Hand-over note, visit to a bakery packer

The customer packs bagged goods from a conveyor into cases by hand and can't keep staff at it. They want a two-axis delta picking robot that hangs over the belt. It moves goods across and up and down, and keeps them level. Nothing needs to turn.

**Duty.** Working width 1000 mm, payload 5 kg, with a lift of at least 220 mm over the whole width. A 25-305-25 mm cycle takes 0.5 s, loaded out and empty back, for two shifts a day. Places repeat within 0.5 mm. The load's centre lies within 50 mm of the tool face.

**Interfaces.** The gripper has an ISO 9409-1-40-4-M6 flange, and a vacuum hose has to reach it. The overhead frame has two groups of four M10 screws, each 80 mm across the belt by 40 mm along it, with group centres 185 mm apart. The screws reach 10 to 15 mm into the robot. Supply is 220 V from a separate cabinet.

**Room.** The fixed body may be 420 mm wide. The whole robot, arms included, may be 650 mm from front to back. Beside the frame, 210 mm is free above the mounting face. Two fitters lift it with a hand hoist: 50 kg at most, without the cabinet.

**Site.** A dry hall with flour dust, 5 to 35 °C, no wash-down. Nothing above the belt may need greasing. Worn joints should be changed on the line with hand tools. The cell is guarded: if a door opens or the mains fails, the arms must stop and hold.

**Business.** We expect 100 a year. Build cost should stay under 6,000 euros without the cabinet. We are a small machine builder with three-axis mills, and no single tool may cost more than 8,000 euros.

# The design

**Reach and pace**

I start with the window. Two driven arms of 350 mm and forearms of 775 mm meet at a small platform whose pivots are 40 mm apart. I put the window 585 to 835 mm under the shoulders, which gives 250 mm of lift. At the worst corner a pivot lies 572.5 mm across and 835 mm below its own shoulder, or 1012 mm away. The stretched links make 1125 mm, so the linkage stays well short of straight. The arms then swing from 33° up to 85° down.

At 40 m/s² the long stroke takes 2·√(0.305/40) = 0.175 s and each lift 0.05 s. Out and back is 0.55 s with square corners, and rounding them should bring it to 0.5 s. Top speed is √(40 × 0.305) = 3.5 m/s. Along the window's top edge the elbow moves at up to 0.96 of the platform's speed, so it needs 3.4 m/s.

Counting arms and rotors, I estimate 215 N m at peak for each shoulder and about 110 N m as root mean square. That has to be tested. A 1 kW motor at 3000 rpm gives 3.18 N m, and through 31:1 at 94% only 93 N m, so it can't hold the pace. A 1.5 kW servo gives 4.77 × 31 × 0.94 = 139 N m, of which the reducer allows 130. Its peak would be 417 N m, so I limit the current to 280 N m, under the reducer's 320. At 3000 rpm the elbow reaches 3.55 m/s.

Direct-drive motors would remove the backlash, but two of this torque don't fit a 6,000 euro robot. I take stock servos and two-stage planetary reducers. Right-angle reducers would shorten the box, but add a gear stage and cost. In line, the drives end 366 mm behind the front face, and the depth limit allows that.

**Keeping the goods level**

A third motor at the platform would add moving mass and a flexing cable. I use two parallelograms in series instead. An upper tie rod keeps a bell crank at the left elbow in its attitude, and a lower tie rod passes that attitude to the platform. A second lower tie on the right would fight the first over any difference in length, so there is only one. The right side still has the crank and upper tie. They do no levelling, but both arms use the same parts.

The tool face is 41 mm under the pivots and the load's centre up to 50 mm lower. At 40 m/s² the tilting moment is 5 × 40 × 0.091 = 18 N m. The crank's upper horn is 97 mm long and leans 60° from level, near the best compromise for this swing: its lever is still 44 mm with the arm at 33° up. The lower horn, 55 mm, stands square to it and keeps at least 42 mm of lever over the window. The ties therefore carry about 430 N. The long one is a 10 × 6 mm carbon tube. Even at a modulus of 100 GPa it buckles only near 700 N.

**Light arms that don't sway**

Each upper arm is a 42 × 38 mm carbon tube, bonded into an aluminium hub and an elbow fork. At the hub's socket mouth the full 280 N m has fallen to 194 N m, which is 81 MPa. Pins clock the tube and a jig keeps the axes parallel while the glue cures. Eight M6 screws of class 12.9 press the hub on the reducer with 16 kN each. At a friction of 0.12 on a 25 mm radius they hold 384 N m.

A single forearm would take side loads in bending and need wide pivots at both ends. I use two 14 mm carbon rods, 114 mm apart, with lined rod ends. Left alone, such pairs let the platform swing along the belt. Two X braces on each pair turn it into a stiff frame. They are screwed to slit collars, so the tubes aren't drilled.

The elbow shaft runs in two sealed 12 × 28 × 8 bearings, 40.5 mm apart. The front one is pressed in. The rear one is preloaded by a wave washer and then bonded, which removes the play. This is the robot's tender spot: a 245 N push along the belt puts 122 N × 775 mm / 40.5 mm = 2.3 kN on a bearing, its static rating. Whether a snag on the belt can push that hard must be worked out; if so, larger bearings are needed.

On cranks and platform, the tie-rod joints sit on ground pins between two bushes. One is pressed; the other slides in by hand with its rim 0.6 mm clear, so the nuts grip the ball without bending the cheeks. The platform's forearm joints use shoulder screws, with nuts on steel plates in two windows. A 20 mm hole in its middle passes the hose.

**Box, cover and heat**

The box is screwed together from aluminium plate. A 20 mm front plate carries both reducers, with all its seats bored in one set-up so the shafts stay parallel. Dowels carry the torque to the walls. Frame screws that reach in only 10 mm shouldn't pull on aluminium, so steel pads are let into the top wall.

At 100 a year I mill hubs, cranks and platform from solid, and turn the forks before milling their gaps. A casting would need the same bores cut anyway. Each shape can be reached by three axes, with a dividing head for the radial holes. Sleeves, bushes and shafts are turned, and the side walls cut by laser.

The rear cover is large, hollow and tapered. An injection tool of that size breaks the 8,000 euro limit, so it is rotationally moulded as a closed shell and then cut open. A filtered 92 mm fan blows along both motors and the air leaves through slots below. For an estimated 300 W, 110 m³/h warms by 8 K.

The motors stand still, so no cable flexes. Leads end at sockets in a rear plate, and each power lead turns back inside a hood of the cover.

**Assembly and service**

Box first, then reducers, motors, belly plate and connector plate. The finished upper arms go on, then the forearm rods and the platform. Only then are the braces tightened, with the platform held in the arms' plane. The lower tie follows, and turning the tie rods, which have right- and left-hand ends, trims the platform level. A 6 mm gauge pin through the front plate into each level arm sets the zeros before the cover closes.

**Against the customer's list**

- Width 1000 mm, lift 220 mm: met, 1000 × 250 mm.
- 5 kg in 0.5 s, two shifts: to be tested, and the life of rod ends and reducers to be worked out. With 5 kg both ways I expect to slow by some 3% at the worst place.
- Repeat within 0.5 mm: not shown. The reducer's 3 arcmin is 0.31 mm at the elbow but, if both arms' play adds up, 0.7 mm at the platform in a lower corner. It takes reducers with less play, or proof that the load seats the teeth.
- Level goods: met by the linkage, once trimmed.
- Tool flange, frame screws, 220 V: met, with M6 on 40 mm, M10 at 80 × 40 and 185 mm, threaded 17 mm deep, and 220 V servos. The hose passes the platform, but its run from the frame isn't drawn yet.
- Body width 420 mm: met, 374. Depth 650 mm: met, 580 from elbow shaft to rear sockets. Straight plugs like the motors' make it 626, and a 12 mm lead can't turn in the rest, so the cabinet's leads need angled ones.
- 210 mm above the mount: met, 165 in normal travel and about 183 after an emergency stop.
- 50 kg: met on paper. A tally of the pieces comes to 42 kg, and the first robot gets weighed. It still lacks eyes for the hoist.
- Dust and heat: filtered; temperature to be tested. The customer must say if the flour makes an explosion zone, which these motors aren't ordered for.
- No greasing: met, with lined rod ends, sealed bearings and reducers greased for life.
- Joints changed on the line: met for the fourteen rod ends, though a rod must then be set to length again on a two-pin jig; missed for the elbow bearings. There the arm is exchanged, and the customer has to agree to that before release.
- Stop and hold: holding is met, as each brake gives 8 × 31 = 248 N m at the arm, and all 42 kg plus the load on one elbow would pull with 161. There are no end stops. I estimate that a tripped arm halts about 2° short of contact, which must be tested. A worn brake would use that up, so once a day a routine, still to be written, drops each brake on its moving arm, and bars the robot from work if the arm runs on farther than the first robot's stop tests allow.
- 6,000 euros and the tool limit: not costed; quotes must settle both before release. Stock drives and rod ends, shared arm parts and the rotational mould serve them.

design.py (build123d, millimetres) builds the pieces and their assembly, and ends with product, the parts list, where each made piece names the folder of its shop programs. Its other words: bodies: what moves as one, the first standing still; joins: how the copies of a body hold; joints: a tree, each at 0 in the pose drawn; loops: pins that close a linkage; couples: gears, screws, belts and cables; cables: drawn only; order: each copy with the way it comes from, and how far; show: about six seconds of the product at work; stands: false if it is held, hung or bolted down; mounted: what a wall, door or bench holds; carries: the load of its use; yearly: how many are made in a year; spec: the ratings, loads, sizes and flows of such a product; drives: what moves each axis; tools: tool points with their payload; unit: two parts of one bought reducer or screw; tolerances: datums, sizes and fits that matter, by piece. Part 1 of 3:

FILE: design.py
"""Two-axis delta picking robot: 1000 mm working width, 5 kg payload, hung from its two top pads."""
import math

from build123d import *


# ---- Linkage. x runs along the front plate, y along the drive shafts; the plate's face is y = 0.
SHOULDER_X = 92.5
UPPER_ARM, FOREARM = 350, 775
ARM_Y = -31                                   # middle plane of arms, cranks and tie rods
ROD_Y = 57                                    # forearm rods to each side of that plane
PIVOT_X = 20                                  # platform pivots from its middle
UPPER_HORN, LOWER_HORN, HORN_ANGLE = 97, 55, 60   # the two horns stand square to each other
# The controller limits the travel. A socket would meet its anchor's rod end at 38.2 degrees up, and an upper tie rod its hub at 91.7 down.
# If a drive trips at the worst moment of a rated move, its brake bites within 25 ms and stops the arm by 36.4 up or 89.7 down
ARM_UP, ARM_DOWN = 33, 85
BRAKE_TORQUE, BRAKE_TIME = 8, 20              # N m at the motor, and ms to full torque; the drive takes 5 more to switch it off
WORK_HALF, WORK_TOP, WORK_BOTTOM = 500, 585, 835   # the platform's pivots cover 1000 x 250, so far under the shoulders
ELBOW_X = SHOULDER_X + UPPER_ARM
DROP = math.sqrt(FOREARM ** 2 - (ELBOW_X - PIVOT_X) ** 2)
UPPER_PIN = (UPPER_HORN * math.cos(math.radians(HORN_ANGLE)), UPPER_HORN * math.sin(math.radians(HORN_ANGLE)))
LOWER_PIN = (LOWER_HORN * math.sin(math.radians(HORN_ANGLE)), -LOWER_HORN * math.cos(math.radians(HORN_ANGLE)))
SIDES = (-1, 1)                               # left, right

# ---- Drive box; heights are from the shoulder axes
BOX_HALF, BOX_TOP, BOX_BOTTOM, BOX_DEPTH = 187, 113, -101, 108
FRONT_T, WALL_T, SIDE_T = 20, 24, 6
INNER_HALF = BOX_HALF - SIDE_T
WALL_BACK, LIP_T = 98, 5                      # the cover tucks in under a lip of the top wall
TOP_Z, BOTTOM_Z = BOX_TOP - WALL_T / 2, BOX_BOTTOM + WALL_T / 2
FRONT_SCREW_X, FRONT_BORE_D, FRONT_BORE_DEPTH = (-174, 0, 174), 9.5, 5.5
BOX_DOWEL_X, BOX_DOWEL_D, BOX_DOWEL_L = (-160, 160), 8, 20     # they carry the drives' torque into the walls
PRESS, FIT = -0.02, 0.02                      # on a pin's or bearing's size: a hole that grips it, and one that locates it
DOWEL_PRESS_D, DOWEL_FIT_D = BOX_DOWEL_D + PRESS, BOX_DOWEL_D + FIT
DIAMOND_LAND, DIAMOND_WAIST = 1.5, 6          # each wall's second dowel is relieved along x, and bears only along z
# With the cover off, a 6 mm gauge pin goes from behind through the front plate into the level arm's socket: that is the shoulder's zero.
# The socket has a slot along the arm, so that only its flanks locate
ZERO_R, ZERO_D, ZERO_SLOT_L, ZERO_SLOT_W, ZERO_LEAD_IN = 81.5, 6 + FIT, 8, 6.03, 0.5
REST_LOW_X, REST_HIGH_Z, REST_D, REST_L = 165, 76, 6, 24       # three pins hold the cover's mouth, in rubber grommets
SIDE_SCREWS_FRONT = [(FRONT_T / 2, 52), (FRONT_T / 2, -60)]
SIDE_SCREW_Y, SIDE_SCREW_TOP, SIDE_SCREW_BOTTOM = 72, 98, -86
SIDE_SCREWS = SIDE_SCREWS_FRONT + [(SIDE_SCREW_Y, SIDE_SCREW_TOP), (SIDE_SCREW_Y, SIDE_SCREW_BOTTOM)]
HUB_OPENING = 78                              # behind the hub
PAD_L, PAD_W, PAD_T, PAD_Y, PAD_R = 112, 82, 5, 43, 2
MOUNT_Y, MOUNT_PITCH = 50, (80, 40)           # four M10 in each pad for the overhead frame, whose screws go 10 to 15 deep
PAD_BOSS, PAD_BOSS_R, PAD_POCKET, PAD_PLAY = (100, 56), 9, 12, 0.4
PAD_BOSS_H = PAD_POCKET + PAD_PLAY / 2        # the boss seats on the pocket's floor, and the flange stands just clear
PAD_SCREW_PITCH, PAD_TAPPED = (44, 32), 11
RIB_T, RIB_BAR, RIB_BOTTOM, RIB_R = 20, 16, -72, 6
RIB_TOP = BOX_TOP - WALL_T
RIB_FRONT_Z, RIB_TOP_Y, RIB_ACCESS_D = (62, -12), (48, 70), 11
EARTH_X = 14

# ---- Rear cover and connector plate. A filtered fan in the plate blows forward along both motors, and the air leaves through the belly plate:
# some 110 m3/h take up 300 W with a rise of 8 K
BELLY_T, BELLY_R, BELLY_Z, BELLY_GAP = 3, 3, -126, 2            # sheet that closes the cover from below
BELLY_EDGE = 0.3                              # its cut edges are broken on both faces
BELLY_TOP, BELLY_NOTCH, BELLY_SCREW_X = -80, (76, -102), 125
VENT_COUNT, VENT_PITCH, VENT_W, VENT_Y = 9, 11, 7, (118, 194)  # slots under the front of each motor
COVER_FRONT, COVER_BACK, COVER_WALL, COVER_R, COVER_EDGE = WALL_BACK + BELLY_T + BELLY_GAP, 460, 3, 40, 20
COVER_MOUTH, COVER_END = (179, 105, -128), (148, 70, -112)     # half width, top and bottom
MOUTH_EDGE, MOUTH_OPENING, MOUTH_R = 6, (157, 66, -106), 18    # the front wall stays as a flange round this opening
GROMMET_HOLE, GROMMET_RIM_D, GROMMET_RIM_T = 9, 13, 1.5
KEEL_MOUTH, KEEL_END, KEEL_FROM, KEEL_BLEND = (42, -205), (26, -153), 216, 10   # half width and bottom of the cable hood under each motor
KEEL_SLOT = 108                               # lets the cover slide over the motors' plugs
SCOOP_W, SCOOP_Y, SCOOP_DEPTH, SCOOP_DRAFT, SCOOP_EDGE = 40, (128, 305), 16, 15, 7   # floor of the round-ended dip in the top
PANEL_Z = (COVER_END[1] + COVER_END[2]) / 2
PANEL_T, PANEL_SIZE, PANEL_R = 6, (256, 156), 28
PANEL_WINDOW, PANEL_WINDOW_R, GASKET_INSIDE = (206, 100), 12, (210, 104)   # the cover leaves fan and sockets free
GASKET_T, GASKET_GAP, GASKET_W = 6, 4, 8      # self-adhesive closed-cell foam, squeezed by a third
BUSH_D, BUSH_L, BUSH_RIM_D, BUSH_RIM_T = 8, GASKET_GAP + COVER_WALL, 16, 1.5    # the cover's screws draw tight on these
PANEL_Y = COVER_BACK - BUSH_L - PANEL_T
COVER_POSTS = [(0, 47), (-60, BOTTOM_Z), (60, BOTTOM_Z)]       # x and z: one on the rib and two on the bottom wall, each on a steel stud
COVER_POST_FLATS, COVER_POST_L, COVER_STUD_L = 19, PANEL_Y - WALL_BACK, 25
COVER_SCREW_PITCH, COVER_HOLE = (238, 72), 10                  # the plastic has room to grow
FAN_SQUARE, FAN_T, FAN_PITCH, FAN_BORE, FILTER_SQUARE, FILTER_T = 92, 38, 82.5, 88, 97, 10
# Sockets go in from the inside, lead and all, and a nut holds each from the outside; a flat keeps it from turning. "at" is from the plate's middle,
# and "entries" are the holes of its gland, each by height and diameter
POWER_SOCKET = dict(at=[(-84, -28), (84, -28)], thread=23, neck=25, nut=30, shell=26, tail=26, entries=[(-3.5, 12), (7.5, 3.5)])
ENCODER_SOCKET = dict(at=[(-84, 28), (84, 28)], thread=17, neck=20, nut=24, shell=19, tail=22, entries=[(0, 7)])
FAN_SOCKET = dict(at=[(62, 0)], thread=12, neck=16, nut=19, shell=13, tail=18, entries=[(0, 3.5)])
SOCKET_NECK, SOCKET_FLAT, SOCKET_PLAY, SOCKET_NUT_T = 13, 0.8, 0.4, 4

# ---- Planetary reducer, frame 90, and 1.5 kW servo with a 100 mm flange
RATIO, MOTOR_RATED, MOTOR_PEAK, MOTOR_RPM, EFFICIENCY = 31, 4.77, 14.3, 3000, 0.94
REDUCER_RATED, REDUCER_PEAK, TORQUE_LIMIT = 130, 320, 280      # N m; the drives' current limit spares reducers and arms
SPIGOT_D, SPIGOT_L, REDUCER_FLANGE_D, REDUCER_FLANGE_T, REDUCER_PCD = 90, 12, 118, 8, 109
OUTPUT_D, OUTPUT_L, REDUCER_L = 63, 30, 122
OUTPUT_PCD, OUTPUT_RECESS, HUB_PIN_D, HUB_PIN_L = 50, 31.5, 6, 12   # ISO 9409-1 size 50, with eight M6
MOTOR_SQUARE, MOTOR_SPIGOT, MOTOR_PCD, MOTOR_FLANGE_T, MOTOR_SHAFT_D, MOTOR_SHAFT_L = 100, 95, 115, 12, 19, 40
STATOR_END, BRAKE_END, ENCODER_END = -135, -180, -212
BRAKE_DISC_Z, BOARD_Z = STATOR_END - 7, BRAKE_END - 16
CLAMP_Z, CLAMP_OFFSET, CLAMP_SEAT = -106, 15, 8
MOTOR_SOCKET_Z, MOTOR_SOCKET_END, PLUG_GRIP, POWER_PLUG_L = STATOR_END + 17, -76, 9, 55
ENCODER_PLUG_L, ENCODER_OUTLET = 31, (32, 23)                  # an angled plug: how far out and how high its lead leaves

# ---- Upper arm; hub and fork are drawn from the arm's middle plane, x outward
HUB_D, HUB_BACK, HUB_FRONT, HUB_BLEND = 82, 30, -26, 4
FLANGE_Y = FRONT_T - OUTPUT_L - ARM_Y         # the reducer's output face
# Eight screws on hard washers press the hub on the flange with 16 kN each: friction carries 380 N m, and a fitted dowel backs it
HUB_WEB, HUB_POCKET_D, HUB_BORE_D = 12, 50, 13
HUB_PILOT_D = OUTPUT_D + 2 * FIT              # its play takes up the scatter in the place of the dowel
# The dowel, ground to h6, is pressed home in the bare hub on the bench. It slides into the flange's H7 hole once the pilot has entered,
# and stops short of that hole's floor, so that no press force passes through the reducer's bearings
HUB_PIN_HOLE, HUB_PIN_DEPTH, OUTPUT_PIN_HOLE, OUTPUT_PIN_DEPTH = 5.97, 7, 6.01, 6
SOCKET_D, SOCKET_END, TUBE_START = 50.5, 108, 50
TUBE_GAP = 1                                  # between each end of the tube and its socket's floor: only the clocking pins set its place
HUB_FLOOR = TUBE_START - TUBE_GAP
ARM_TUBE_D, ARM_TUBE_WALL, GLUE = 42, 2, 0.2
HUB_ROWS, HUB_ROW_ANGLES = (69, 94), range(0, 360, 60)
CAP_T, CAP_EDGE, CAP_HOLE_D, CAP_HOLE_PCD, CAP_SCREW_R = 3, 0.8, 7, 40, 32
FORK_D, FORK_L, FORK_SOCKET, FORK_ROW, FORK_ROW_ANGLES = 47, 98, 33, 85, range(0, 360, 90)
FORK_END_R, FORK_TAPER, FORK_GAP, FORK_RIDGE, FORK_SLOPE = 18, 62, 28, 24, 35
FORK_NOSE_D = 52                              # the cheeks thicken a little toward the bearings
FORK_HOLLOW_D, FORK_HOLLOW_L = 25, 44
INSERT_D, INSERT_BORE, INSERT_L = ARM_TUBE_D - 2 * ARM_TUBE_WALL - GLUE, 28, 27   # in the tube's end, for the fork's screws
BEARING_D, BEARING_OD, BEARING_W, BEARING_RIM_D, BEARING_RIM_T, BEARING_RING_D = 12, 28, 8, 30.25, 2.25, 17   # F6001
HUB_CLOCK, FORK_CLOCK, CLOCK_D, CLOCK_L, CLOCK_PLAY = 58, 74, 4, 8, 0.05   # a pin in the back of each socket clocks the tube
BEARING_SEAT_Y = 22                           # underside of each elbow bearing's rim
BEARING_Y = BEARING_SEAT_Y + BEARING_RIM_T - BEARING_W
BOSS_Y, BEARING_SPACER_BORE = 13.75, 12.1     # the crank's bosses pass into the fork's gap, and a spacer leads from each to its inner ring
# The front bearing is pressed home and locates the crank. The rear one slides in its seat, and a wave washer under its rim preloads the pair
# back to back with 100 N. Retaining compound then sets it there, so that neither balls nor seats have play
PRELOAD_WASHER = (28.5, 34, 1)                # bore, outside and fitted height
# For each bearing: its side, its seat's diameter, and the place and diameter of its spot face
FORK_SEATS = [(-1, BEARING_OD + PRESS, BEARING_SEAT_Y, 31.5), (1, BEARING_OD + 2 * FIT, BEARING_SEAT_Y - PRELOAD_WASHER[2], 38)]
SHAFT_END, SPACER_D, SPACER_TIP_D = 75, 15.5, 14
SHAFT_PLAY, BALL_PLAY = 0.01, 0.02            # off the seat of the bearings, and off the pins that carry a rod end's ball
ROD_SPACER_BORE, BLANK_BORE, BLANK_D = 10.1, 6.2, 10

# ---- Bell crank: circles (x, y, radius) that its outline runs round, hollow where the radius is negative
CRANK_T, CRANK_EDGE, HORN_END_R, SLOT_W = 26, 0.8, 8.5, 12.2
# A tie rod's ball sits on a ground pin between two rimmed bushes. The rear one is pressed home on its rim beforehand, and locates the ball.
# The front one slides in by hand and its rim stays clear, so that the nuts grip the ball and don't bend the cheeks
TIE_RIM_D, TIE_NUT_Y, SLIP_RIM_GAP = 13, 16, 0.6
PIN_HOLE, TIE_BUSH_D, SLIP_BUSH_D, TIE_BUSH_BORE, TIE_PIN_END, TIE_PIN_THREAD = 9, 9.03, 8.98, 6.02, 22, 8
CRANK_CIRCLES = [(0, 0, 20.5), (*LOWER_PIN, HORN_END_R), (36, -0.5, -9.5), (24, 34, 20.5), (*UPPER_PIN, HORN_END_R), (0, 46, -25)]
UPPER_SLOT_FROM, LOWER_SLOT_FROM = 33, 26
POST_BASE_D, POST_BASE_T, POST_D, POST_FLATS, POST_FLATS_Z, POST_TIP_D, POST_STUD, POST_THREAD = 20, 3, 14, 12, (6, 18), 10, 16, 8

# ---- Rods. Rod ends after ISO 12240-4, series K; lengths run from the ball's centre.
# Each rod has a right-hand and a left-hand end: turning it trims its length, and two nuts lock it.
BIG_END = dict(d=10, pitch=1.5, ball=19.05, width=14, ring=26, ring_w=10.5, h=43, shank=15, collar=19, collar_l=6.5, flats=17, depth=21)
SMALL_END = dict(d=6, pitch=1, ball=12.7, width=9, ring=18, ring_w=6.75, h=30, shank=10, collar=13, collar_l=5, flats=11, depth=14)
BIG_SLEEVE = dict(d=10, pitch=1.5, tip=26, start=55, end=94, od=17, tube=14, wall=1.5, socket=30)
SMALL_SLEEVE = dict(d=6, pitch=1, tip=20, start=39, end=73, od=13, tube=10, wall=2, socket=26)
BRACE_AT, BRACE_PITCH, BRACE_T, BRACE_ARM, BRACE_R = 247, (108, 60), 12, 12, 4.2
CLIP_D, CLIP_LEG, CLIP_HOLE, CLIP_BLEND, BRACE_TIP = 20, 20, 15, 1.5, 11   # from the rod's axis
# A brace's tip lies on the leg of a slit collar. One screw, at 0.8 N m, holds the tip down and draws the collar tight across its open slit
CLIP_BORE, CLIP_TOP, CLIP_SLIT, CLIP_JAW = BIG_SLEEVE["tube"] + FIT, 2, 1, 4.5
CLIP_SLIT_Y, STEP_FROM = CLIP_TOP - CLIP_JAW - CLIP_SLIT, ROD_Y - CLIP_LEG - 0.5

# ---- Platform, drawn from the middle of its pivots
DECK_Z, DECK_HALF, PLATFORM_HALF_W, SOLE_Z = 9, 33, 48, -35
NOSE_X, NOSE_Z, NOSE_R, NOSE_NOTCH = 82, -21, 4, 17
NOSE_SLOT_FROM = 47                           # the slot ends in the cutter's round
ARCH_HALF, ARCH_TOP, ARCH_BOTTOM, ARCH_R, SOLE_HALF_W = 44, -10, -27, 8, 26
WINDOW_HALF, WINDOW_Y, WINDOW_R, HOSE_D = 30.5, (25, 38), 3.2, 20
WINDOW_FLOOR = -6.6                           # a pivot's nut lies on it, in line with the hole, and can't turn
# Each ball is clamped with 11 kN between two hard washers, and the nuts bear on a steel plate, so that the aluminium sees 120 MPa at most.
# The screw's shoulder ends 3 short of that plate, in a reamed hole
NUT_PLATE, NUT_PLATE_R, NUT_PLATE_HOLE = (54, -2 * WINDOW_FLOOR, 2), 1.5, 8.4
PIVOT_SHOULDER, PIVOT_THREAD, PIVOT_HEAD = 25, 13.25, (16, 7)  # shoulder screw ISO 7379, 10 x 25 with M8
TOOL_D, TOOL_BOSS, TOOL_PCD, TOOL_RECESS, TOOL_PIN = 50, 6, 40, 25, 6   # tool flange ISO 9409-1-40-4-M6, 4.5 below the tie rod's end
TOOL_Z = SOLE_Z - TOOL_BOSS
TIE_X = PIVOT_X + LOWER_PIN[0]
SHOULDER_Z = DROP - TOOL_Z

# ---- Standard parts, by thread size
PITCH = {3: 0.5, 4: 0.7, 5: 0.8, 6: 1, 8: 1.25, 10: 1.5}
CLEARANCE = {3: 3.4, 4: 4.5, 5: 5.5, 6: 6.6, 8: 9}
CAP_HEAD = {4: (7, 3), 5: (8.5, 4), 6: (10, 5), 8: (13, 6), 10: (16, 8)}     # head, key
NUT = {4: (7, 3.2), 6: (10, 5.2), 8: (13, 6.8), 10: (16, 8.4)}               # flats, height
WASHER = {5: (5.3, 10, 1), 6: (6.4, 12, 1.6), 10: (10.5, 20, 2)}
SPRING_WASHER_T = 0.5                         # DIN 137, pressed flat
SINK = 2.24                                   # countersunk head over thread, ISO 10642
TAPPED = {3: 8, 4: 12, 5: 13, 6: 13, 8: 15}   # depth of blind threads

X, Y, Z = Vector(1, 0, 0), Vector(0, 1, 0), Vector(0, 0, 1)
UP, DOWN = (Align.CENTER, Align.CENTER, Align.MIN), (Align.CENTER, Align.CENTER, Align.MAX)


def at(origin, z_dir, x_dir=None):
    """The place whose z axis points along z_dir."""
    return Location(Plane(origin, x_dir or (Y if abs(Vector(z_dir).X) > 0.9 else X), z_dir))


def ring_of(count, diameter, start=0):
    return [(diameter / 2 * math.cos(a), diameter / 2 * math.sin(a)) for a in (math.radians(start + 360 * k / count) for k in range(count))]


def corners(pitch, centre=(0, 0)):
    return [(centre[0] + i * pitch[0] / 2, centre[1] + k * pitch[1] / 2) for i in SIDES for k in SIDES]


def drilled_depth(d):
    return TAPPED[d] + 3 * PITCH[d]


def blind_holes(places, d, depth):
    """Drilled holes with their points, into the material against each place's z axis."""
    with Locations(*places):
        Cylinder(d / 2, depth, align=DOWN, mode=Mode.SUBTRACT)
        with Locations((0, 0, -depth)):
            Cone(0, d / 2, d / 2 * math.tan(math.radians(20)), align=DOWN, mode=Mode.SUBTRACT)


def tapped_holes(places, d):
    blind_holes(places, d - PITCH[d], drilled_depth(d))
    with Locations(*places):
        Cylinder(d / 2, TAPPED[d], align=DOWN, mode=Mode.SUBTRACT)


def lead_ins(places, d, size=0.5):
    with Locations(*places):
        Cone(d / 2, d / 2 + size, size, align=DOWN, mode=Mode.SUBTRACT)


def dowel_holes(places, d, depth):
    blind_holes(places, d - 0.2, depth + 1)
    with Locations(*places):
        Cylinder(d / 2, depth, align=DOWN, mode=Mode.SUBTRACT)
    lead_ins(places, d, 0.3)


def turned(profile):
    """A body of revolution about z from its (radius, z) outline."""
    with BuildPart() as body:
        with BuildSketch(Plane.XZ):
            Polygon(*profile, align=None)
        revolve(axis=Axis.Z)
    return body.part.solid()


def belt(circles):
    """The face inside a band that runs anticlockwise round circles."""
    runs = []
    for (x0, y0, r0), (x1, y1, r1) in zip(circles, circles[1:] + circles[:1]):
        heading = math.atan2(y1 - y0, x1 - x0) - math.asin((r1 - r0) / math.hypot(x1 - x0, y1 - y0))
        out = Vector(math.sin(heading), -math.cos(heading))
        runs.append((Vector(x0, y0) + out * r0, Vector(x1, y1) + out * r1))
    edges = []
    for (a, b), (c, _) in zip(runs, runs[1:] + runs[:1]):
        edges += [Edge.make_line(a, b), Edge.make_tangent_arc(b, b - a, c)]
    return Face(Wire(edges))


# ================================================================ drive box
REDUCER_SCREWS = ring_of(8, REDUCER_PCD, 22.5)
POST_AT = [(s * (SHOULDER_X + UPPER_PIN[0]), UPPER_PIN[1]) for s in SIDES]
DOWEL_DEPTH, REST_DEPTH = BOX_DOWEL_L / 2 + 1, REST_L / 2 + 1
BOTTOM_REAR_X = [s * x for s in SIDES for x in (EARTH_X, BELLY_SCREW_X)]
REST_PINS = [(0, REST_HIGH_Z), *[(s * REST_LOW_X, BOTTOM_Z) for s in SIDES]]
ZERO_X = [s * (SHOULDER_X + ZERO_R) for s in SIDES]


def make_front_plate():
    with BuildPart() as plate:
        with Locations((0, FRONT_T / 2, (BOX_TOP + BOX_BOTTOM) / 2)):
            Box(2 * INNER_HALF, FRONT_T, BOX_TOP - BOX_BOTTOM)
        seats = [at((s * SHOULDER_X, FRONT_T, 0), Y) for s in SIDES]
        with Locations(*seats):
            CounterBoreHole(HUB_OPENING / 2, SPIGOT_D / 2, SPIGOT_L + 1)
        lead_ins(seats, SPIGOT_D)
        tapped_holes([at((s * SHOULDER_X + x, FRONT_T, z), Y) for s in SIDES for x, z in REDUCER_SCREWS], 5)
        tapped_holes([at((0, FRONT_T, z), Y) for z in RIB_FRONT_Z], 6)
        dowel_holes([at((x, FRONT_T, z), Y) for x in BOX_DOWEL_X for z in (TOP_Z, BOTTOM_Z)], DOWEL_PRESS_D, DOWEL_DEPTH)
        with Locations(*[at((x, 0, z), -Y) for x in FRONT_SCREW_X for z in (TOP_Z, BOTTOM_Z)]):
            CounterBoreHole(CLEARANCE[5] / 2, FRONT_BORE_D / 2, FRONT_BORE_DEPTH)
        with Locations(*[at((x, 0, z), -Y) for x, z in POST_AT]):
            Hole(8 / 2)
        gauges = [at((x, FRONT_T, 0), Y) for x in ZERO_X]
        with Locations(*gauges):
            Hole(ZERO_D / 2)
        lead_ins(gauges, ZERO_D, 0.3)
        tapped_holes([at((s * INNER_HALF, y, z), X * s) for s in SIDES for y, z in SIDE_SCREWS_FRONT], 4)
    return plate.part


def wall_edge_holes(middle, side_z):
    tapped_holes([at((x, FRONT_T, middle), -Y) for x in FRONT_SCREW_X], 5)
    dowel_holes([at((x, FRONT_T, middle), -Y) for x in BOX_DOWEL_X], DOWEL_FIT_D, DOWEL_DEPTH)
    tapped_holes([at((s * INNER_HALF, SIDE_SCREW_Y, side_z), X * s) for s in SIDES], 4)


def make_top_wall():
    with BuildPart() as wall:
        with BuildSketch(Plane.YZ):
            Polygon((FRONT_T, RIB_TOP), (WALL_BACK, RIB_TOP), (WALL_BACK, BOX_TOP - LIP_T), (BOX_DEPTH, BOX_TOP - LIP_T),
                    (BOX_DEPTH, BOX_TOP), (FRONT_T, BOX_TOP), align=None)
        extrude(amount=INNER_HALF, both=True)
        with BuildSketch(Plane.XY.offset(BOX_TOP)):
            with Locations(*[(s * SHOULDER_X, MOUNT_Y) for s in SIDES]):
                RectangleRounded(PAD_BOSS[0] + PAD_PLAY, PAD_BOSS[1] + PAD_PLAY, PAD_BOSS_R)
        extrude(amount=-PAD_POCKET, mode=Mode.SUBTRACT)
        with Locations(*[(x, y, BOX_TOP) for s in SIDES for x, y in corners(PAD_SCREW_PITCH, (s * SHOULDER_X, MOUNT_Y))]):
            Hole(CLEARANCE[6] / 2)
        tapped_holes([at((0, y, RIB_TOP), -Z) for y in RIB_TOP_Y], 6)
        wall_edge_holes(TOP_Z, SIDE_SCREW_TOP)
    return wall.part


def make_bottom_wall():
    with BuildPart() as wall:
        with Locations((0, (FRONT_T + WALL_BACK) / 2, BOTTOM_Z)):
            Box(2 * INNER_HALF, WALL_BACK - FRONT_T, WALL_T)
        wall_edge_holes(BOTTOM_Z, SIDE_SCREW_BOTTOM)
        tapped_holes([at((x, WALL_BACK, BOTTOM_Z), Y) for x in BOTTOM_REAR_X], 5)
        tapped_holes([at((x, WALL_BACK, z), Y) for x, z in COVER_POSTS[1:]], 8)
        dowel_holes([at((x, WALL_BACK, z), Y) for x, z in REST_PINS[1:]], REST_D + PRESS, REST_DEPTH)
    return wall.part


def side_wall(side):
    """Flat in XY, its outer face up; x runs along the box's depth, the way that is to the right from outside."""
    with BuildPart() as wall:
        with Locations((side * BOX_DEPTH / 2, (BOX_TOP + BOX_BOTTOM) / 2)):
            Box(BOX_DEPTH, BOX_TOP - BOX_BOTTOM, SIDE_T, align=UP)
        with Locations(*[(side * y, z, SIDE_T) for y, z in SIDE_SCREWS]):
            CounterSinkHole(CLEARANCE[4] / 2, SINK * 4 / 2, counter_sink_angle=90)
    return wall.part


def make_left_wall():
    return side_wall(-1)


def make_right_wall():
    return side_wall(1)


def make_box_rib():
    middle, size = ((FRONT_T + WALL_BACK) / 2, (RIB_TOP + RIB_BOTTOM) / 2), (WALL_BACK - FRONT_T, RIB_TOP - RIB_BOTTOM)
    with BuildPart() as rib:
        with BuildSketch(Plane.YZ):
            with Locations(middle):
                Rectangle(*size)
                RectangleRounded(size[0] - 2 * RIB_BAR, size[1] - 2 * RIB_BAR, RIB_R, mode=Mode.SUBTRACT)
        extrude(amount=RIB_T / 2, both=True)
        # each screw and its key pass through the bar opposite
        with Locations(*[at((0, WALL_BACK, z), Y) for z in RIB_FRONT_Z], *[at((0, y, RIB_BOTTOM), -Z) for y in RIB_TOP_Y]):
            CounterBoreHole(CLEARANCE[6] / 2, RIB_ACCESS_D / 2, 2 * RIB_BAR)
        with Locations(at((0, WALL_BACK, COVER_POSTS[0][1]), Y)):
            Hole(8 / 2, RIB_BAR)
        dowel_holes([at((0, WALL_BACK, REST_HIGH_Z), Y)], REST_D + PRESS, REST_DEPTH)
    return rib.part


def make_top_pad():
    with BuildPart() as pad:
        with BuildSketch():
            with Locations((0, PAD_Y - MOUNT_Y)):
                RectangleRounded(PAD_L, PAD_W, PAD_R)
        extrude(amount=PAD_T)
        with BuildSketch():
            RectangleRounded(*PAD_BOSS, PAD_BOSS_R)
        extrude(amount=-PAD_BOSS_H)
        with Locations(*[(x, y, PAD_T) for x, y in corners(MOUNT_PITCH)]):
            Hole(10 / 2)
        places = [at((x, y, -PAD_BOSS_H), -Z) for x, y in corners(PAD_SCREW_PITCH)]
        blind_holes(places, 6 - PITCH[6], PAD_TAPPED + 2)
        with Locations(*places):
            Cylinder(6 / 2, PAD_TAPPED, align=DOWN, mode=Mode.SUBTRACT)
    return pad.part


POST_SHOULDER, POST_PIN_R = -ARM_Y - SMALL_END["width"] / 2, (SMALL_END["d"] - BALL_PLAY) / 2
POST_END = POST_SHOULDER + SMALL_END["width"] + POST_THREAD
POST_SKIN = [(POST_BASE_D / 2, 0), (POST_BASE_D / 2, POST_BASE_T), (POST_D / 2, POST_BASE_T), (POST_D / 2, POST_SHOULDER - 5), (POST_TIP_D / 2, POST_SHOULDER - 2),
             (POST_TIP_D / 2, POST_SHOULDER), (POST_PIN_R, POST_SHOULDER), (POST_PIN_R, POST_END - 0.75), (POST_PIN_R - 0.75, POST_END)]


def stud_outline(d, length):
    """A stud below z = 0, from its tip on the axis up to its thread relief at the shoulder."""
    root, relief = d / 2 - 0.75 * PITCH[d], 2 * PITCH[d]
    return [(0, -length), (root, -length), (d / 2, -length + d / 2 - root), (d / 2, -relief), (root, -relief), (root, 0)]


def make_anchor_post():
    with BuildPart() as post:
        add(turned([*stud_outline(8, POST_STUD), *POST_SKIN, (0, POST_END)]))
        with Locations(*[(s * (POST_FLATS + POST_D) / 2, 0, POST_FLATS_Z[0]) for s in SIDES]):
            Box(POST_D, POST_D, POST_FLATS_Z[1] - POST_FLATS_Z[0], align=UP, mode=Mode.SUBTRACT)
    return post.part


# ================================================================ rear cover
COVER_L = COVER_BACK - COVER_FRONT
COVER_SCREWS, FAN_SCREWS = corners(COVER_SCREW_PITCH), corners((FAN_PITCH, FAN_PITCH))
COVER_TOP = Plane((0, COVER_MOUTH[1] - PANEL_Z, 0), X, (0, COVER_L, COVER_MOUTH[1] - COVER_END[1]))
GROMMETS, PANEL_POSTS = ([(x, z - PANEL_Z) for x, z in points] for points in (REST_PINS, COVER_POSTS))


def tapering(mouth, end, heights):
    """Heights and sizes of sections of the cover's taper."""
    return [(z, [a + (b - a) * z / COVER_L for a, b in zip(mouth, end)]) for z in heights]


def scoop(inset):
    """The dip in the cover's top, between the two motors."""
    floor, spread = COVER_TOP.offset(-SCOOP_DEPTH - inset), inset * math.tan(math.radians(45 - SCOOP_DRAFT / 2))
    with BuildPart(mode=Mode.PRIVATE) as dip:
        with BuildSketch(floor):
            with Locations((0, COVER_FRONT - sum(SCOOP_Y) / 2)):
                SlotOverall(SCOOP_Y[1] - SCOOP_Y[0] + 2 * spread, SCOOP_W + 2 * spread, rotation=90)
        extrude(amount=1.5 * SCOOP_DEPTH, taper=-SCOOP_DRAFT)
        fillet(dip.faces().sort_by(Axis(floor.origin, floor.z_dir))[0].edges(), SCOOP_EDGE + inset)
    return dip.part.solid()


def cover_body(inset):
    """The cover's skin, or what lies inset within it: z runs back from its mouth, y is up from the connector plate's middle."""
    length = COVER_L - inset
    with BuildPart() as body:
        for z, (half, top, bottom) in tapering(COVER_MOUTH, COVER_END, (inset, length)):
            with BuildSketch(Plane.XY.offset(z)):
                with Locations((0, (top + bottom) / 2 - PANEL_Z)):
                    RectangleRounded(2 * (half - inset), top - bottom - 2 * inset, COVER_R - inset)
        loft(ruled=True)
        for side in SIDES:
            for z, (half, bottom) in tapering(KEEL_MOUTH, KEEL_END, (inset, length)):
                with BuildSketch(Plane.XY.offset(z)):
                    with Locations((side * SHOULDER_X, bottom / 2 - PANEL_Z)):
                        SlotOverall(-bottom - 2 * inset, 2 * (half - inset), rotation=90)
            loft(ruled=True)
        fillet([e for e in body.edges() if e.length > 2 * COVER_R and e.is_interior], KEEL_BLEND + inset)
        fillet(body.faces().sort_by(Axis.Z)[-1].edges(), COVER_EDGE - inset)
        fillet(body.faces().sort_by(Axis.Z)[0].edges(), MOUTH_EDGE - inset)
        add(scoop(inset), mode=Mode.SUBTRACT)
        fillet([e for e in body.edges(Select.LAST) if abs(COVER_TOP.to_local_coords(e.center()).Z + inset) < 0.5], SCOOP_EDGE - inset)
    return body.part.solid()


def mouth_opening():
    half, top, bottom = MOUTH_OPENING
    with BuildSketch(mode=Mode.PRIVATE) as opening:
        with Locations((0, (top + bottom) / 2 - PANEL_Z)):
            RectangleRounded(2 * half, top - bottom, MOUTH_R)
    return opening.sketch


def make_rear_cover():
    """Rotationally moulded as a shut shell of even wall, then opened at both ends."""
    with BuildPart() as cover:
        add(cover_body(0))
        add(cover_body(COVER_WALL), mode=Mode.SUBTRACT)
        with BuildSketch(Plane.XY.offset(COVER_L)):
            RectangleRounded(*PANEL_WINDOW, PANEL_WINDOW_R)
            with Locations(*COVER_SCREWS):
                Circle(COVER_HOLE / 2)
        extrude(amount=-2 * COVER_WALL, mode=Mode.SUBTRACT)
        with BuildSketch():
            add(mouth_opening())
            with Locations(*GROMMETS):
                Circle(GROMMET_HOLE / 2)
        extrude(amount=2 * COVER_WALL, mode=Mode.SUBTRACT)
        with BuildSketch(Plane.XZ):
            with Locations(*[(s * SHOULDER_X, 0) for s in SIDES]):
                Rectangle(KEEL_SLOT, 2 * (KEEL_FROM - COVER_FRONT))
        extrude(amount=-KEEL_MOUTH[1], mode=Mode.SUBTRACT)
    return cover.part


BELLY_BEND = BELLY_R + BELLY_T
TONGUE_W, TONGUE_END = KEEL_SLOT - 2 * BELLY_GAP, KEEL_FROM - BELLY_GAP
VENT_X = [s * SHOULDER_X + (k - (VENT_COUNT - 1) / 2) * VENT_PITCH for s in SIDES for k in range(VENT_COUNT)]
LID_HALF, LID_BOTTOM = (round(size) for size in tapering(KEEL_MOUTH, KEEL_END, [KEEL_FROM - COVER_FRONT])[0][1])


def belly_web():
    """The upright part, in x and z: it fills the cover's mouth below the box."""
    inset, low = COVER_WALL + BELLY_GAP, BELLY_Z + BELLY_BEND
    with BuildSketch() as web:
        RectangleRounded(2 * (COVER_MOUTH[0] - inset), -2 * (COVER_MOUTH[2] + inset), COVER_R - inset)
        with Locations((0, (BELLY_TOP + low) / 2)):
            Rectangle(2 * BOX_HALF, BELLY_TOP - low, mode=Mode.INTERSECT)
        RectangleRounded(2 * BELLY_NOTCH[0], -2 * BELLY_NOTCH[1], 5, mode=Mode.SUBTRACT)
        with Locations(*[(s * BELLY_SCREW_X, BOTTOM_Z) for s in SIDES]):
            Circle(CLEARANCE[5] / 2, mode=Mode.SUBTRACT)
        with Locations(*REST_PINS[1:]):
            Circle(CLEARANCE[6] / 2, mode=Mode.SUBTRACT)
    return web.sketch


def make_belly_plate():
    """A web under the box, with a vented tongue for each slot of the cover and a lid for each hood."""
    front, lid_top = WALL_BACK + BELLY_T, BELLY_Z - BELLY_R
    with BuildPart() as plate:
        extrude(Plane.XZ.offset(-front) * belly_web(), amount=BELLY_T)
        for side in SIDES:
            middle = Plane.YZ.offset(side * SHOULDER_X)
            with BuildSketch(middle):
                with Locations((WALL_BACK + BELLY_BEND, BELLY_Z + BELLY_BEND)):
                    Circle(BELLY_BEND)
                    Circle(BELLY_R, mode=Mode.SUBTRACT)
                    Rectangle(BELLY_BEND, BELLY_BEND, align=Align.MAX, mode=Mode.INTERSECT)
                with Locations((WALL_BACK + BELLY_BEND, BELLY_Z)):
                    Rectangle(TONGUE_END - WALL_BACK - 2 * BELLY_BEND, BELLY_T, align=Align.MIN)
            extrude(amount=TONGUE_W / 2, both=True)
            with BuildSketch(middle):
                with Locations((TONGUE_END - BELLY_BEND, lid_top)):
                    Circle(BELLY_BEND)
                    Circle(BELLY_R, mode=Mode.SUBTRACT)
                    Rectangle(BELLY_BEND, BELLY_BEND, align=Align.MIN, mode=Mode.INTERSECT)
            extrude(amount=LID_HALF, both=True)
            with BuildSketch(Plane.XZ.offset(-TONGUE_END)):
                with Locations((side * SHOULDER_X, LID_BOTTOM + LID_HALF)):
                    Circle(LID_HALF)
                    Rectangle(2 * LID_HALF, 2 * LID_HALF, align=(Align.CENTER, Align.MAX), mode=Mode.INTERSECT)
                    Rectangle(2 * LID_HALF, lid_top - LID_BOTTOM - LID_HALF, align=(Align.CENTER, Align.MIN))
            extrude(amount=BELLY_T)
        with BuildSketch(Plane.XY.offset(BELLY_Z)):
            with Locations(*[(x, sum(VENT_Y) / 2) for x in VENT_X]):
                SlotOverall(VENT_Y[1] - VENT_Y[0], VENT_W, rotation=90)
        extrude(amount=BELLY_T, mode=Mode.SUBTRACT)
        across = plate.edges().filter_by(lambda e: math.isclose(e.length, BELLY_T))
        cut_faces = plate.faces().filter_by(lambda f: any(e in across for e in f.edges()))
        # the short edges in line with the bends are brushed like the rest, but drawn square
        beside_bends = plate.edges().filter_by(Axis.X).filter_by_position(Axis.Z, BELLY_Z - BELLY_T, BELLY_Z + BELLY_BEND + BELLY_T)
        chamfer(cut_faces.edges() - across - beside_bends, BELLY_EDGE)
    return plate.part


def make_cover_post():
    with BuildPart() as post:
        with BuildSketch():
            RegularPolygon(COVER_POST_FLATS / 2, 6, major_radius=False)
        extrude(amount=COVER_POST_L)
        tapped_holes([at((0, 0, 0), -Z)], 8)
        tapped_holes([Location((0, 0, COVER_POST_L))], 6)
    return post.part


def flatted(d):
    """A socket's neck, or its hole: a circle with a flat on top."""
    with BuildSketch(mode=Mode.PRIVATE) as shape:
        Circle(d / 2)
        with Locations((0, -SOCKET_FLAT)):
            Rectangle(2 * d, d, mode=Mode.INTERSECT)
    return shape.sketch


def make_connector_plate():
    with BuildPart() as plate:
        with BuildSketch():
            RectangleRounded(*PANEL_SIZE, PANEL_R)
            Circle(FAN_BORE / 2, mode=Mode.SUBTRACT)
            for socket in (POWER_SOCKET, ENCODER_SOCKET, FAN_SOCKET):
                hole = flatted(socket["neck"] + SOCKET_PLAY)
                with Locations(*socket["at"]):
                    add(hole, mode=Mode.SUBTRACT)
            with Locations(*FAN_SCREWS):
                Circle(CLEARANCE[4] / 2, mode=Mode.SUBTRACT)
            with Locations(*COVER_SCREWS):
                Circle(5 / 2, mode=Mode.SUBTRACT)
        extrude(amount=PANEL_T)
        with Locations(*[(x, y, PANEL_T) for x, y in PANEL_POSTS]):
            CounterSinkHole(CLEARANCE[6] / 2, SINK * 6 / 2, counter_sink_angle=90)
    return plate.part


def make_cover_gasket():
    with BuildPart() as gasket:
        with BuildSketch():
            RectangleRounded(*[size + 2 * GASKET_W for size in GASKET_INSIDE], PANEL_WINDOW_R + GASKET_W)
            RectangleRounded(*GASKET_INSIDE, PANEL_WINDOW_R, mode=Mode.SUBTRACT)
        extrude(amount=GASKET_T)
    return gasket.part


BUSH_SKIN = [(BUSH_D / 2 - 0.3, 0), (BUSH_D / 2, 0.3), (BUSH_D / 2, BUSH_L), (BUSH_RIM_D / 2, BUSH_L), (BUSH_RIM_D / 2, BUSH_L + BUSH_RIM_T)]


def make_cover_bush():
    return turned([(CLEARANCE[5] / 2, 0), *BUSH_SKIN, (CLEARANCE[5] / 2, BUSH_L + BUSH_RIM_T)])


# ================================================================ upper arm
HUB_SCREWS, CAP_HOLES = ring_of(8, OUTPUT_PCD, 22.5), ring_of(8, CAP_HOLE_PCD)
HUB_PIN = (OUTPUT_PCD / 2, 0)
HUB_POCKET_DEPTH = FLANGE_Y - HUB_WEB - HUB_FRONT
SOCKET_WALL, FORK_WALL = ((d - ARM_TUBE_D - GLUE) / 2 for d in (SOCKET_D, FORK_D))
INSERT_END = FORK_SOCKET - FORK_L - TUBE_GAP  # flush with the tube
ARM_TUBE_L = UPPER_ARM + INSERT_END - TUBE_START


def round_socket(rows, angles, d):
    """Places on the skin of a socket that lies along x, looking outward; 0 degrees is its top."""
    return [Rot(a, 0, 0) * Location((x, 0, d / 2)) for x in rows for a in angles]


HUB_PINS, FORK_PINS = round_socket(HUB_ROWS, HUB_ROW_ANGLES, SOCKET_D), round_socket([-FORK_ROW], FORK_ROW_ANGLES, FORK_D)
INSERT_PINS = round_socket([-FORK_ROW], FORK_ROW_ANGLES, INSERT_D)
CLOCK_PINS = [at((HUB_CLOCK, SOCKET_D / 2, 0), Y), at((UPPER_ARM - FORK_CLOCK, FORK_D / 2, 0), Y)]


def radial_holes(places, d):
    with Locations(*places):
        Cylinder(d / 2, SOCKET_D / 4, align=DOWN, mode=Mode.SUBTRACT)


def make_hub():
    with BuildPart() as hub:
        Cylinder(HUB_D / 2, 2 * HUB_D, rotation=(90, 0, 180))
        with Locations(at((0, 0, 0), X)):
            Cylinder(SOCKET_D / 2, SOCKET_END, align=UP)
        fillet([e for e in hub.edges() if e.geom_type not in (GeomType.LINE, GeomType.CIRCLE)], HUB_BLEND)
        with Locations((0, (HUB_BACK + HUB_FRONT) / 2, 0)):
            Box(3 * SOCKET_END, HUB_BACK - HUB_FRONT, 2 * HUB_D, mode=Mode.INTERSECT)
        back, front, mouth = at((0, HUB_BACK, 0), Y), at((0, HUB_FRONT, 0), -Y), at((SOCKET_END, 0, 0), X)
        with Locations(back):                 # pilot for the reducer's output flange
            Cylinder(HUB_PILOT_D / 2, HUB_BACK - FLANGE_Y, align=DOWN, mode=Mode.SUBTRACT)
        lead_ins([back], HUB_PILOT_D)
        with Locations(front):
            Cylinder(HUB_POCKET_D / 2, HUB_POCKET_DEPTH, align=DOWN, mode=Mode.SUBTRACT)
        with Locations(mouth):
            Cylinder((ARM_TUBE_D + GLUE) / 2, SOCKET_END - HUB_FLOOR, align=DOWN, mode=Mode.SUBTRACT)
        lead_ins([mouth], ARM_TUBE_D + GLUE)
        with Locations(*[at((x, HUB_FRONT, z), -Y) for x, z in HUB_SCREWS]):
            CounterBoreHole(CLEARANCE[6] / 2, HUB_BORE_D / 2, HUB_POCKET_DEPTH)
        dowel_holes([at((HUB_PIN[0], FLANGE_Y, HUB_PIN[1]), Y)], HUB_PIN_HOLE, HUB_PIN_DEPTH)
        tapped_holes([at((s * CAP_SCREW_R, HUB_FRONT, 0), -Y) for s in SIDES], 3)
        radial_holes(HUB_PINS, 4)
        radial_holes(CLOCK_PINS[:1], CLOCK_D + PRESS)
        lead_ins(CLOCK_PINS[:1], CLOCK_D + PRESS, 0.3)
        gauge = Plane(at((ZERO_R, SOCKET_D / 2, 0), Y))
        with BuildSketch(gauge):
            SlotOverall(ZERO_SLOT_L, ZERO_SLOT_W)
        extrude(amount=-SOCKET_D / 4, mode=Mode.SUBTRACT)
        with BuildSketch(gauge):
            SlotOverall(ZERO_SLOT_L + 2 * ZERO_LEAD_IN, ZERO_SLOT_W + 2 * ZERO_LEAD_IN)
        extrude(amount=-2 * ZERO_LEAD_IN, taper=45, mode=Mode.SUBTRACT)
    return hub.part


def make_hub_cap():
    with BuildPart() as cap:
        Cylinder(HUB_D / 2, CAP_T, align=UP)
        chamfer(cap.edges().sort_by(Axis.Z)[-1], CAP_EDGE)
        with Locations(*CAP_HOLES):
            Hole(CAP_HOLE_D / 2)
        with Locations(*[(s * CAP_SCREW_R, 0, CAP_T) for s in SIDES]):
            CounterSinkHole(CLEARANCE[3] / 2, SINK * 3 / 2, counter_sink_angle=90)
    return cap.part


def make_arm_tube():
    """The glue carries the load and two pins clock the tube; the screws of hub and fork stand in wider holes, and hold it if the glue should let go."""
    with BuildPart() as tube:
        with BuildSketch(Plane.YZ.offset(TUBE_START)):
            Circle(ARM_TUBE_D / 2)
            Circle(ARM_TUBE_D / 2 - ARM_TUBE_WALL, mode=Mode.SUBTRACT)
        extrude(amount=ARM_TUBE_L)
        radial_holes(HUB_PINS + [Pos(UPPER_ARM, 0, 0) * p for p in FORK_PINS], CLEARANCE[4])
        radial_holes(CLOCK_PINS, CLOCK_D + CLOCK_PLAY)
    return tube.part


def make_tube_insert():
    with BuildPart() as insert:
        with BuildSketch(Plane.YZ.offset(INSERT_END)):
            Circle(INSERT_D / 2)
            Circle(INSERT_BORE / 2, mode=Mode.SUBTRACT)
        extrude(amount=-INSERT_L)
        chamfer(insert.faces().sort_by(Axis.X)[0].outer_wire().edges(), 0.5)
        radial_holes(INSERT_PINS, 4)
        radial_holes([at((-FORK_CLOCK, INSERT_D / 2, 0), Y)], CLEARANCE[4])
    return insert.part


def fork_outline():
    """The cheeks' outline: round about the elbow, widening to the socket's size."""
    rise = math.atan2(FORK_D / 2, FORK_TAPER) - math.asin(FORK_END_R / math.hypot(FORK_TAPER, FORK_D / 2))
    nose = (FORK_END_R * math.sin(rise), FORK_END_R * math.cos(rise))
    back = (-FORK_L, FORK_D / 2 + (FORK_L - FORK_TAPER) * math.tan(rise))
    with BuildSketch() as outline:
        with BuildLine():
            Polyline(nose, back, (back[0], -back[1]), (nose[0], -nose[1]))
            ThreePointArc((nose[0], -nose[1]), (FORK_END_R, 0), nose)
        make_face()
    return outline.sketch


FORK_SKIN = [(FORK_D / 2, -FORK_L), (FORK_D / 2, -FORK_TAPER), (FORK_NOSE_D / 2, 0), (FORK_NOSE_D / 2, FORK_END_R + 1)]


def make_elbow_fork():
    with BuildPart() as fork:
        with BuildSketch():
            Polygon((FORK_END_R + 1, 0), *[(x, r) for r, x in FORK_SKIN[::-1]], (-FORK_L, 0), align=None)
        revolve(axis=Axis.X)
        extrude(Plane.XZ * fork_outline(), amount=FORK_D, both=True, mode=Mode.INTERSECT)
        run = FORK_D / math.tan(math.radians(FORK_SLOPE))
        with BuildSketch(Plane.XZ):           # the gap's floor is a ridge, which lets the crank's horn swing in
            Polygon((-FORK_RIDGE, 0), (-FORK_RIDGE - run, -FORK_D), (FORK_D, -FORK_D), (FORK_D, FORK_D), (-FORK_RIDGE - run, FORK_D), align=None)
        extrude(amount=FORK_GAP / 2, both=True, mode=Mode.SUBTRACT)
        for side, d, y, spot in FORK_SEATS:
            seat = at((0, side * y, 0), Y * side)
            with Locations(seat):
                Cylinder(d / 2, y, align=DOWN, mode=Mode.SUBTRACT)
                Cylinder(spot / 2, FORK_D, align=UP, mode=Mode.SUBTRACT)
            lead_ins([seat], d, 0.3)
        mouth = at((-FORK_L, 0, 0), -X)
        with Locations(mouth):
            Cylinder((ARM_TUBE_D + GLUE) / 2, FORK_SOCKET, align=DOWN, mode=Mode.SUBTRACT)
        blind_holes([mouth], FORK_HOLLOW_D, FORK_HOLLOW_L)
        lead_ins([mouth], ARM_TUBE_D + GLUE)
        radial_holes(FORK_PINS, CLEARANCE[4])
        clock = [at((-FORK_CLOCK, FORK_D / 2, 0), Y)]
        radial_holes(clock, CLOCK_D + PRESS)
        lead_ins(clock, CLOCK_D + PRESS, 0.3)
    return fork.part


def make_bell_crank():
    with BuildPart() as crank:
        extrude(belt(CRANK_CIRCLES), amount=CRANK_T / 2, both=True)
        chamfer(crank.edges().filter_by(Plane.XY), CRANK_EDGE)
        Cylinder(SPACER_D / 2, 2 * BOSS_Y)
        Hole(BEARING_D / 2)
        lead_ins([at((0, 0, s * BOSS_Y), Z * s) for s in SIDES], BEARING_D, 0.3)
        with Locations(UPPER_PIN, LOWER_PIN):
            Hole(PIN_HOLE / 2)
        lead_ins([at((*pin, s * CRANK_T / 2), Z * s) for pin in (UPPER_PIN, LOWER_PIN) for s in SIDES], PIN_HOLE, 0.3)
        along_upper, along_lower = Vector(*UPPER_PIN).normalized(), Vector(*LOWER_PIN).normalized()
        with BuildSketch(Plane((0, 0, 0), along_upper, along_lower)):
            with Locations((UPPER_SLOT_FROM + UPPER_HORN / 2, 0)):
                SlotOverall(UPPER_HORN, SLOT_W)
        extrude(amount=LOWER_HORN, both=True, mode=Mode.SUBTRACT)
        with Locations(at(along_lower * LOWER_SLOT_FROM, along_lower, along_upper)):
            Box(2 * UPPER_SLOT_FROM, SLOT_W, LOWER_HORN, align=UP, mode=Mode.SUBTRACT)
    return crank.part


SHAFT_SEAT = BEARING_Y + BEARING_W - 0.5
BALL_INNER, BALL_OUTER = ROD_Y - BIG_END["width"] / 2, ROD_Y + BIG_END["width"] / 2
ROD_SPACER_L = BALL_INNER - BEARING_Y - BEARING_W
SEAT_R, JOURNAL_R = (BEARING_D - SHAFT_PLAY) / 2, (BIG_END["d"] - BALL_PLAY) / 2
SHAFT_HALF = [(SEAT_R, SHAFT_SEAT - 0.5), (SEAT_R - 0.5, SHAFT_SEAT), (JOURNAL_R, SHAFT_SEAT), (JOURNAL_R, SHAFT_END - 1.1), (JOURNAL_R - 1.1, SHAFT_END), (0, SHAFT_END)]


def make_elbow_shaft():
    return turned([(r, -z) for r, z in SHAFT_HALF[::-1]] + SHAFT_HALF)


def spacer(bore, outside, length):
    return turned([(bore / 2, 0), (outside / 2, 0), (outside / 2, length), (bore / 2, length)])

TIE_PIN_R = (SMALL_END["d"] - BALL_PLAY) / 2
TIE_BUSH_L, TIE_SHANK_L = TIE_NUT_Y - SMALL_END["width"] / 2, (CRANK_T - SMALL_END["width"]) / 2
TIE_PIN_HALF = [(TIE_PIN_R, TIE_PIN_END - 0.75), (TIE_PIN_R - 0.75, TIE_PIN_END), (0, TIE_PIN_END)]
TIE_BUSH_SKIN, SLIP_BUSH_SKIN = ([(d / 2 - 0.3, 0), (d / 2, 0.6), (d / 2, shank), (TIE_RIM_D / 2, shank), (TIE_RIM_D / 2, TIE_BUSH_L)]
                                 for d, shank in ((TIE_BUSH_D, TIE_SHANK_L), (SLIP_BUSH_D, TIE_SHANK_L + SLIP_RIM_GAP)))


def make_tie_pin():
    """Plain under ball and bushes, with M6 at each end."""
    return turned([(r, -z) for r, z in TIE_PIN_HALF[::-1]] + TIE_PIN_HALF)


def rimmed_bush(skin):
    """z = 0 bears on the ball."""
    return turned([(TIE_BUSH_BORE / 2, 0), *skin, (TIE_BUSH_BORE / 2, TIE_BUSH_L)])


def make_tie_bush():
    return rimmed_bush(TIE_BUSH_SKIN)


def make_slip_bush():
    return rimmed_bush(SLIP_BUSH_SKIN)


def make_blank_spacer():
    """Stands for the ball in the slots that have no tie rod, so that the nuts draw tight"""
    return spacer(BLANK_BORE, BLANK_D, SMALL_END["width"])


def make_bearing_spacer():
    return spacer(BEARING_SPACER_BORE, SPACER_D, BEARING_Y - BOSS_Y)


ROD_SPACER_SKIN = [(SPACER_D / 2, 0), (SPACER_D / 2, ROD_SPACER_L - 3), (SPACER_TIP_D / 2, ROD_SPACER_L)]


def make_rod_spacer():
    return turned([(ROD_SPACER_BORE / 2, 0), *ROD_SPACER_SKIN, (ROD_SPACER_BORE / 2, ROD_SPACER_L)])


# ================================================================ rods
def sleeve(s):
    """A bonded end with a stud for the rod end; z = 0 is its shoulder."""
    r, bore, length = s["od"] / 2, (s["tube"] + GLUE) / 2, s["end"] - s["start"]
    return turned([*stud_outline(s["d"], s["start"] - s["tip"]), (r - 1.5, 0), (r, 1.5), (r, length), (bore + 0.3, length), (bore, length - 0.3),
                   (bore, length - s["socket"]), (0, length - s["socket"])])


def make_forearm_sleeve():
    return sleeve(BIG_SLEEVE)


def make_forearm_sleeve_lh():
    return sleeve(BIG_SLEEVE)


def make_tie_sleeve():
    return sleeve(SMALL_SLEEVE)


def make_tie_sleeve_lh():
    return sleeve(SMALL_SLEEVE)


def make_rod_tube(s, centres):
    start = s["end"] - s["socket"]
    return turned([(s["tube"] / 2 - s["wall"], start), (s["tube"] / 2, start), (s["tube"] / 2, centres - start), (s["tube"] / 2 - s["wall"], centres - start)])


BRACE_SCREWS = corners((BRACE_PITCH[0], 2 * (ROD_Y - CLIP_HOLE)))


def make_x_brace():
    """x runs along the rods, whose axes lie in z = 0."""
    bend, reach = BRACE_PITCH[1] / 2, ROD_Y - BRACE_TIP
    with BuildPart() as brace:
        with BuildSketch() as outline:
            for side in SIDES:
                SlotCenterToCenter(math.hypot(*BRACE_PITCH), BRACE_ARM, rotation=side * math.degrees(math.atan2(BRACE_PITCH[1], BRACE_PITCH[0])))
            with Locations(*corners((BRACE_PITCH[0], bend + reach))):
                Rectangle(BRACE_ARM, reach - bend)
            fillet(outline.vertices().sort_by_distance((0, 0, 0))[:8], BRACE_R)
            fillet(outline.vertices().filter_by(lambda v: abs(v.Y) > reach - 0.1), BRACE_ARM / 4)
            with Locations(*BRACE_SCREWS):
                Circle(CLEARANCE[4] / 2, mode=Mode.SUBTRACT)
        extrude(amount=BRACE_T / 2, both=True)
        with Locations(*[(0, s * (STEP_FROM + CLIP_LEG / 2), CLIP_TOP) for s in SIDES]):     # steps for the clamps' legs
            Box(2 * BRACE_PITCH[0], CLIP_LEG, BRACE_T, align=DOWN, mode=Mode.SUBTRACT)
    return brace.part


def make_brace_clamp():
    """A slit collar round the rod, which lies along z; the lower jaw of its leg is tapped."""
    with BuildPart() as clamp:
        with BuildSketch() as outline:
            Circle(CLIP_D / 2)
            with Locations((0, CLIP_TOP)):
                Rectangle(CLIP_LEG, CLIP_TOP + CLIP_D / 2, align=(Align.MIN, Align.MAX))
            fillet(outline.vertices().filter_by_position(Axis.X, 1, CLIP_D / 2).filter_by(lambda v: v.Y > 1), CLIP_BLEND)
            Circle(CLIP_BORE / 2, mode=Mode.SUBTRACT)
        extrude(amount=BRACE_ARM / 2, both=True)
        lead_ins([at((0, 0, s * BRACE_ARM / 2), Z * s) for s in SIDES], CLIP_BORE, 0.3)
        with Locations((0, CLIP_SLIT_Y, 0)):
            Box(CLIP_LEG, CLIP_SLIT, BRACE_ARM, align=(Align.MIN, Align.MIN, Align.CENTER), mode=Mode.SUBTRACT)
        with Locations(at((CLIP_HOLE, CLIP_TOP, 0), Y)):
            Hole(4 / 2)
            Cylinder(CLEARANCE[4] / 2, CLIP_JAW, align=DOWN, mode=Mode.SUBTRACT)
    return clamp.part


# ================================================================ platform
PLATFORM_PLAN = [(-NOSE_X, -CRANK_T / 2), (-DECK_HALF, -PLATFORM_HALF_W), (DECK_HALF, -PLATFORM_HALF_W), (NOSE_X, -CRANK_T / 2),
                 (NOSE_X, CRANK_T / 2), (DECK_HALF, PLATFORM_HALF_W), (-DECK_HALF, PLATFORM_HALF_W), (-NOSE_X, CRANK_T / 2)]
PLATFORM_SIDE = [(-NOSE_X, SOLE_Z), (NOSE_X, SOLE_Z), (NOSE_X, NOSE_Z), (DECK_HALF, DECK_Z), (-DECK_HALF, DECK_Z), (-NOSE_X, NOSE_Z)]
TOOL_SCREWS = ring_of(4, TOOL_PCD, 45)


def platform_side():
    with BuildSketch(mode=Mode.PRIVATE) as side:
        Polygon(*PLATFORM_SIDE, align=None)
        fillet(side.vertices().filter_by(lambda v: abs(v.X) > DECK_HALF + 1), NOSE_R)
    return side.sketch
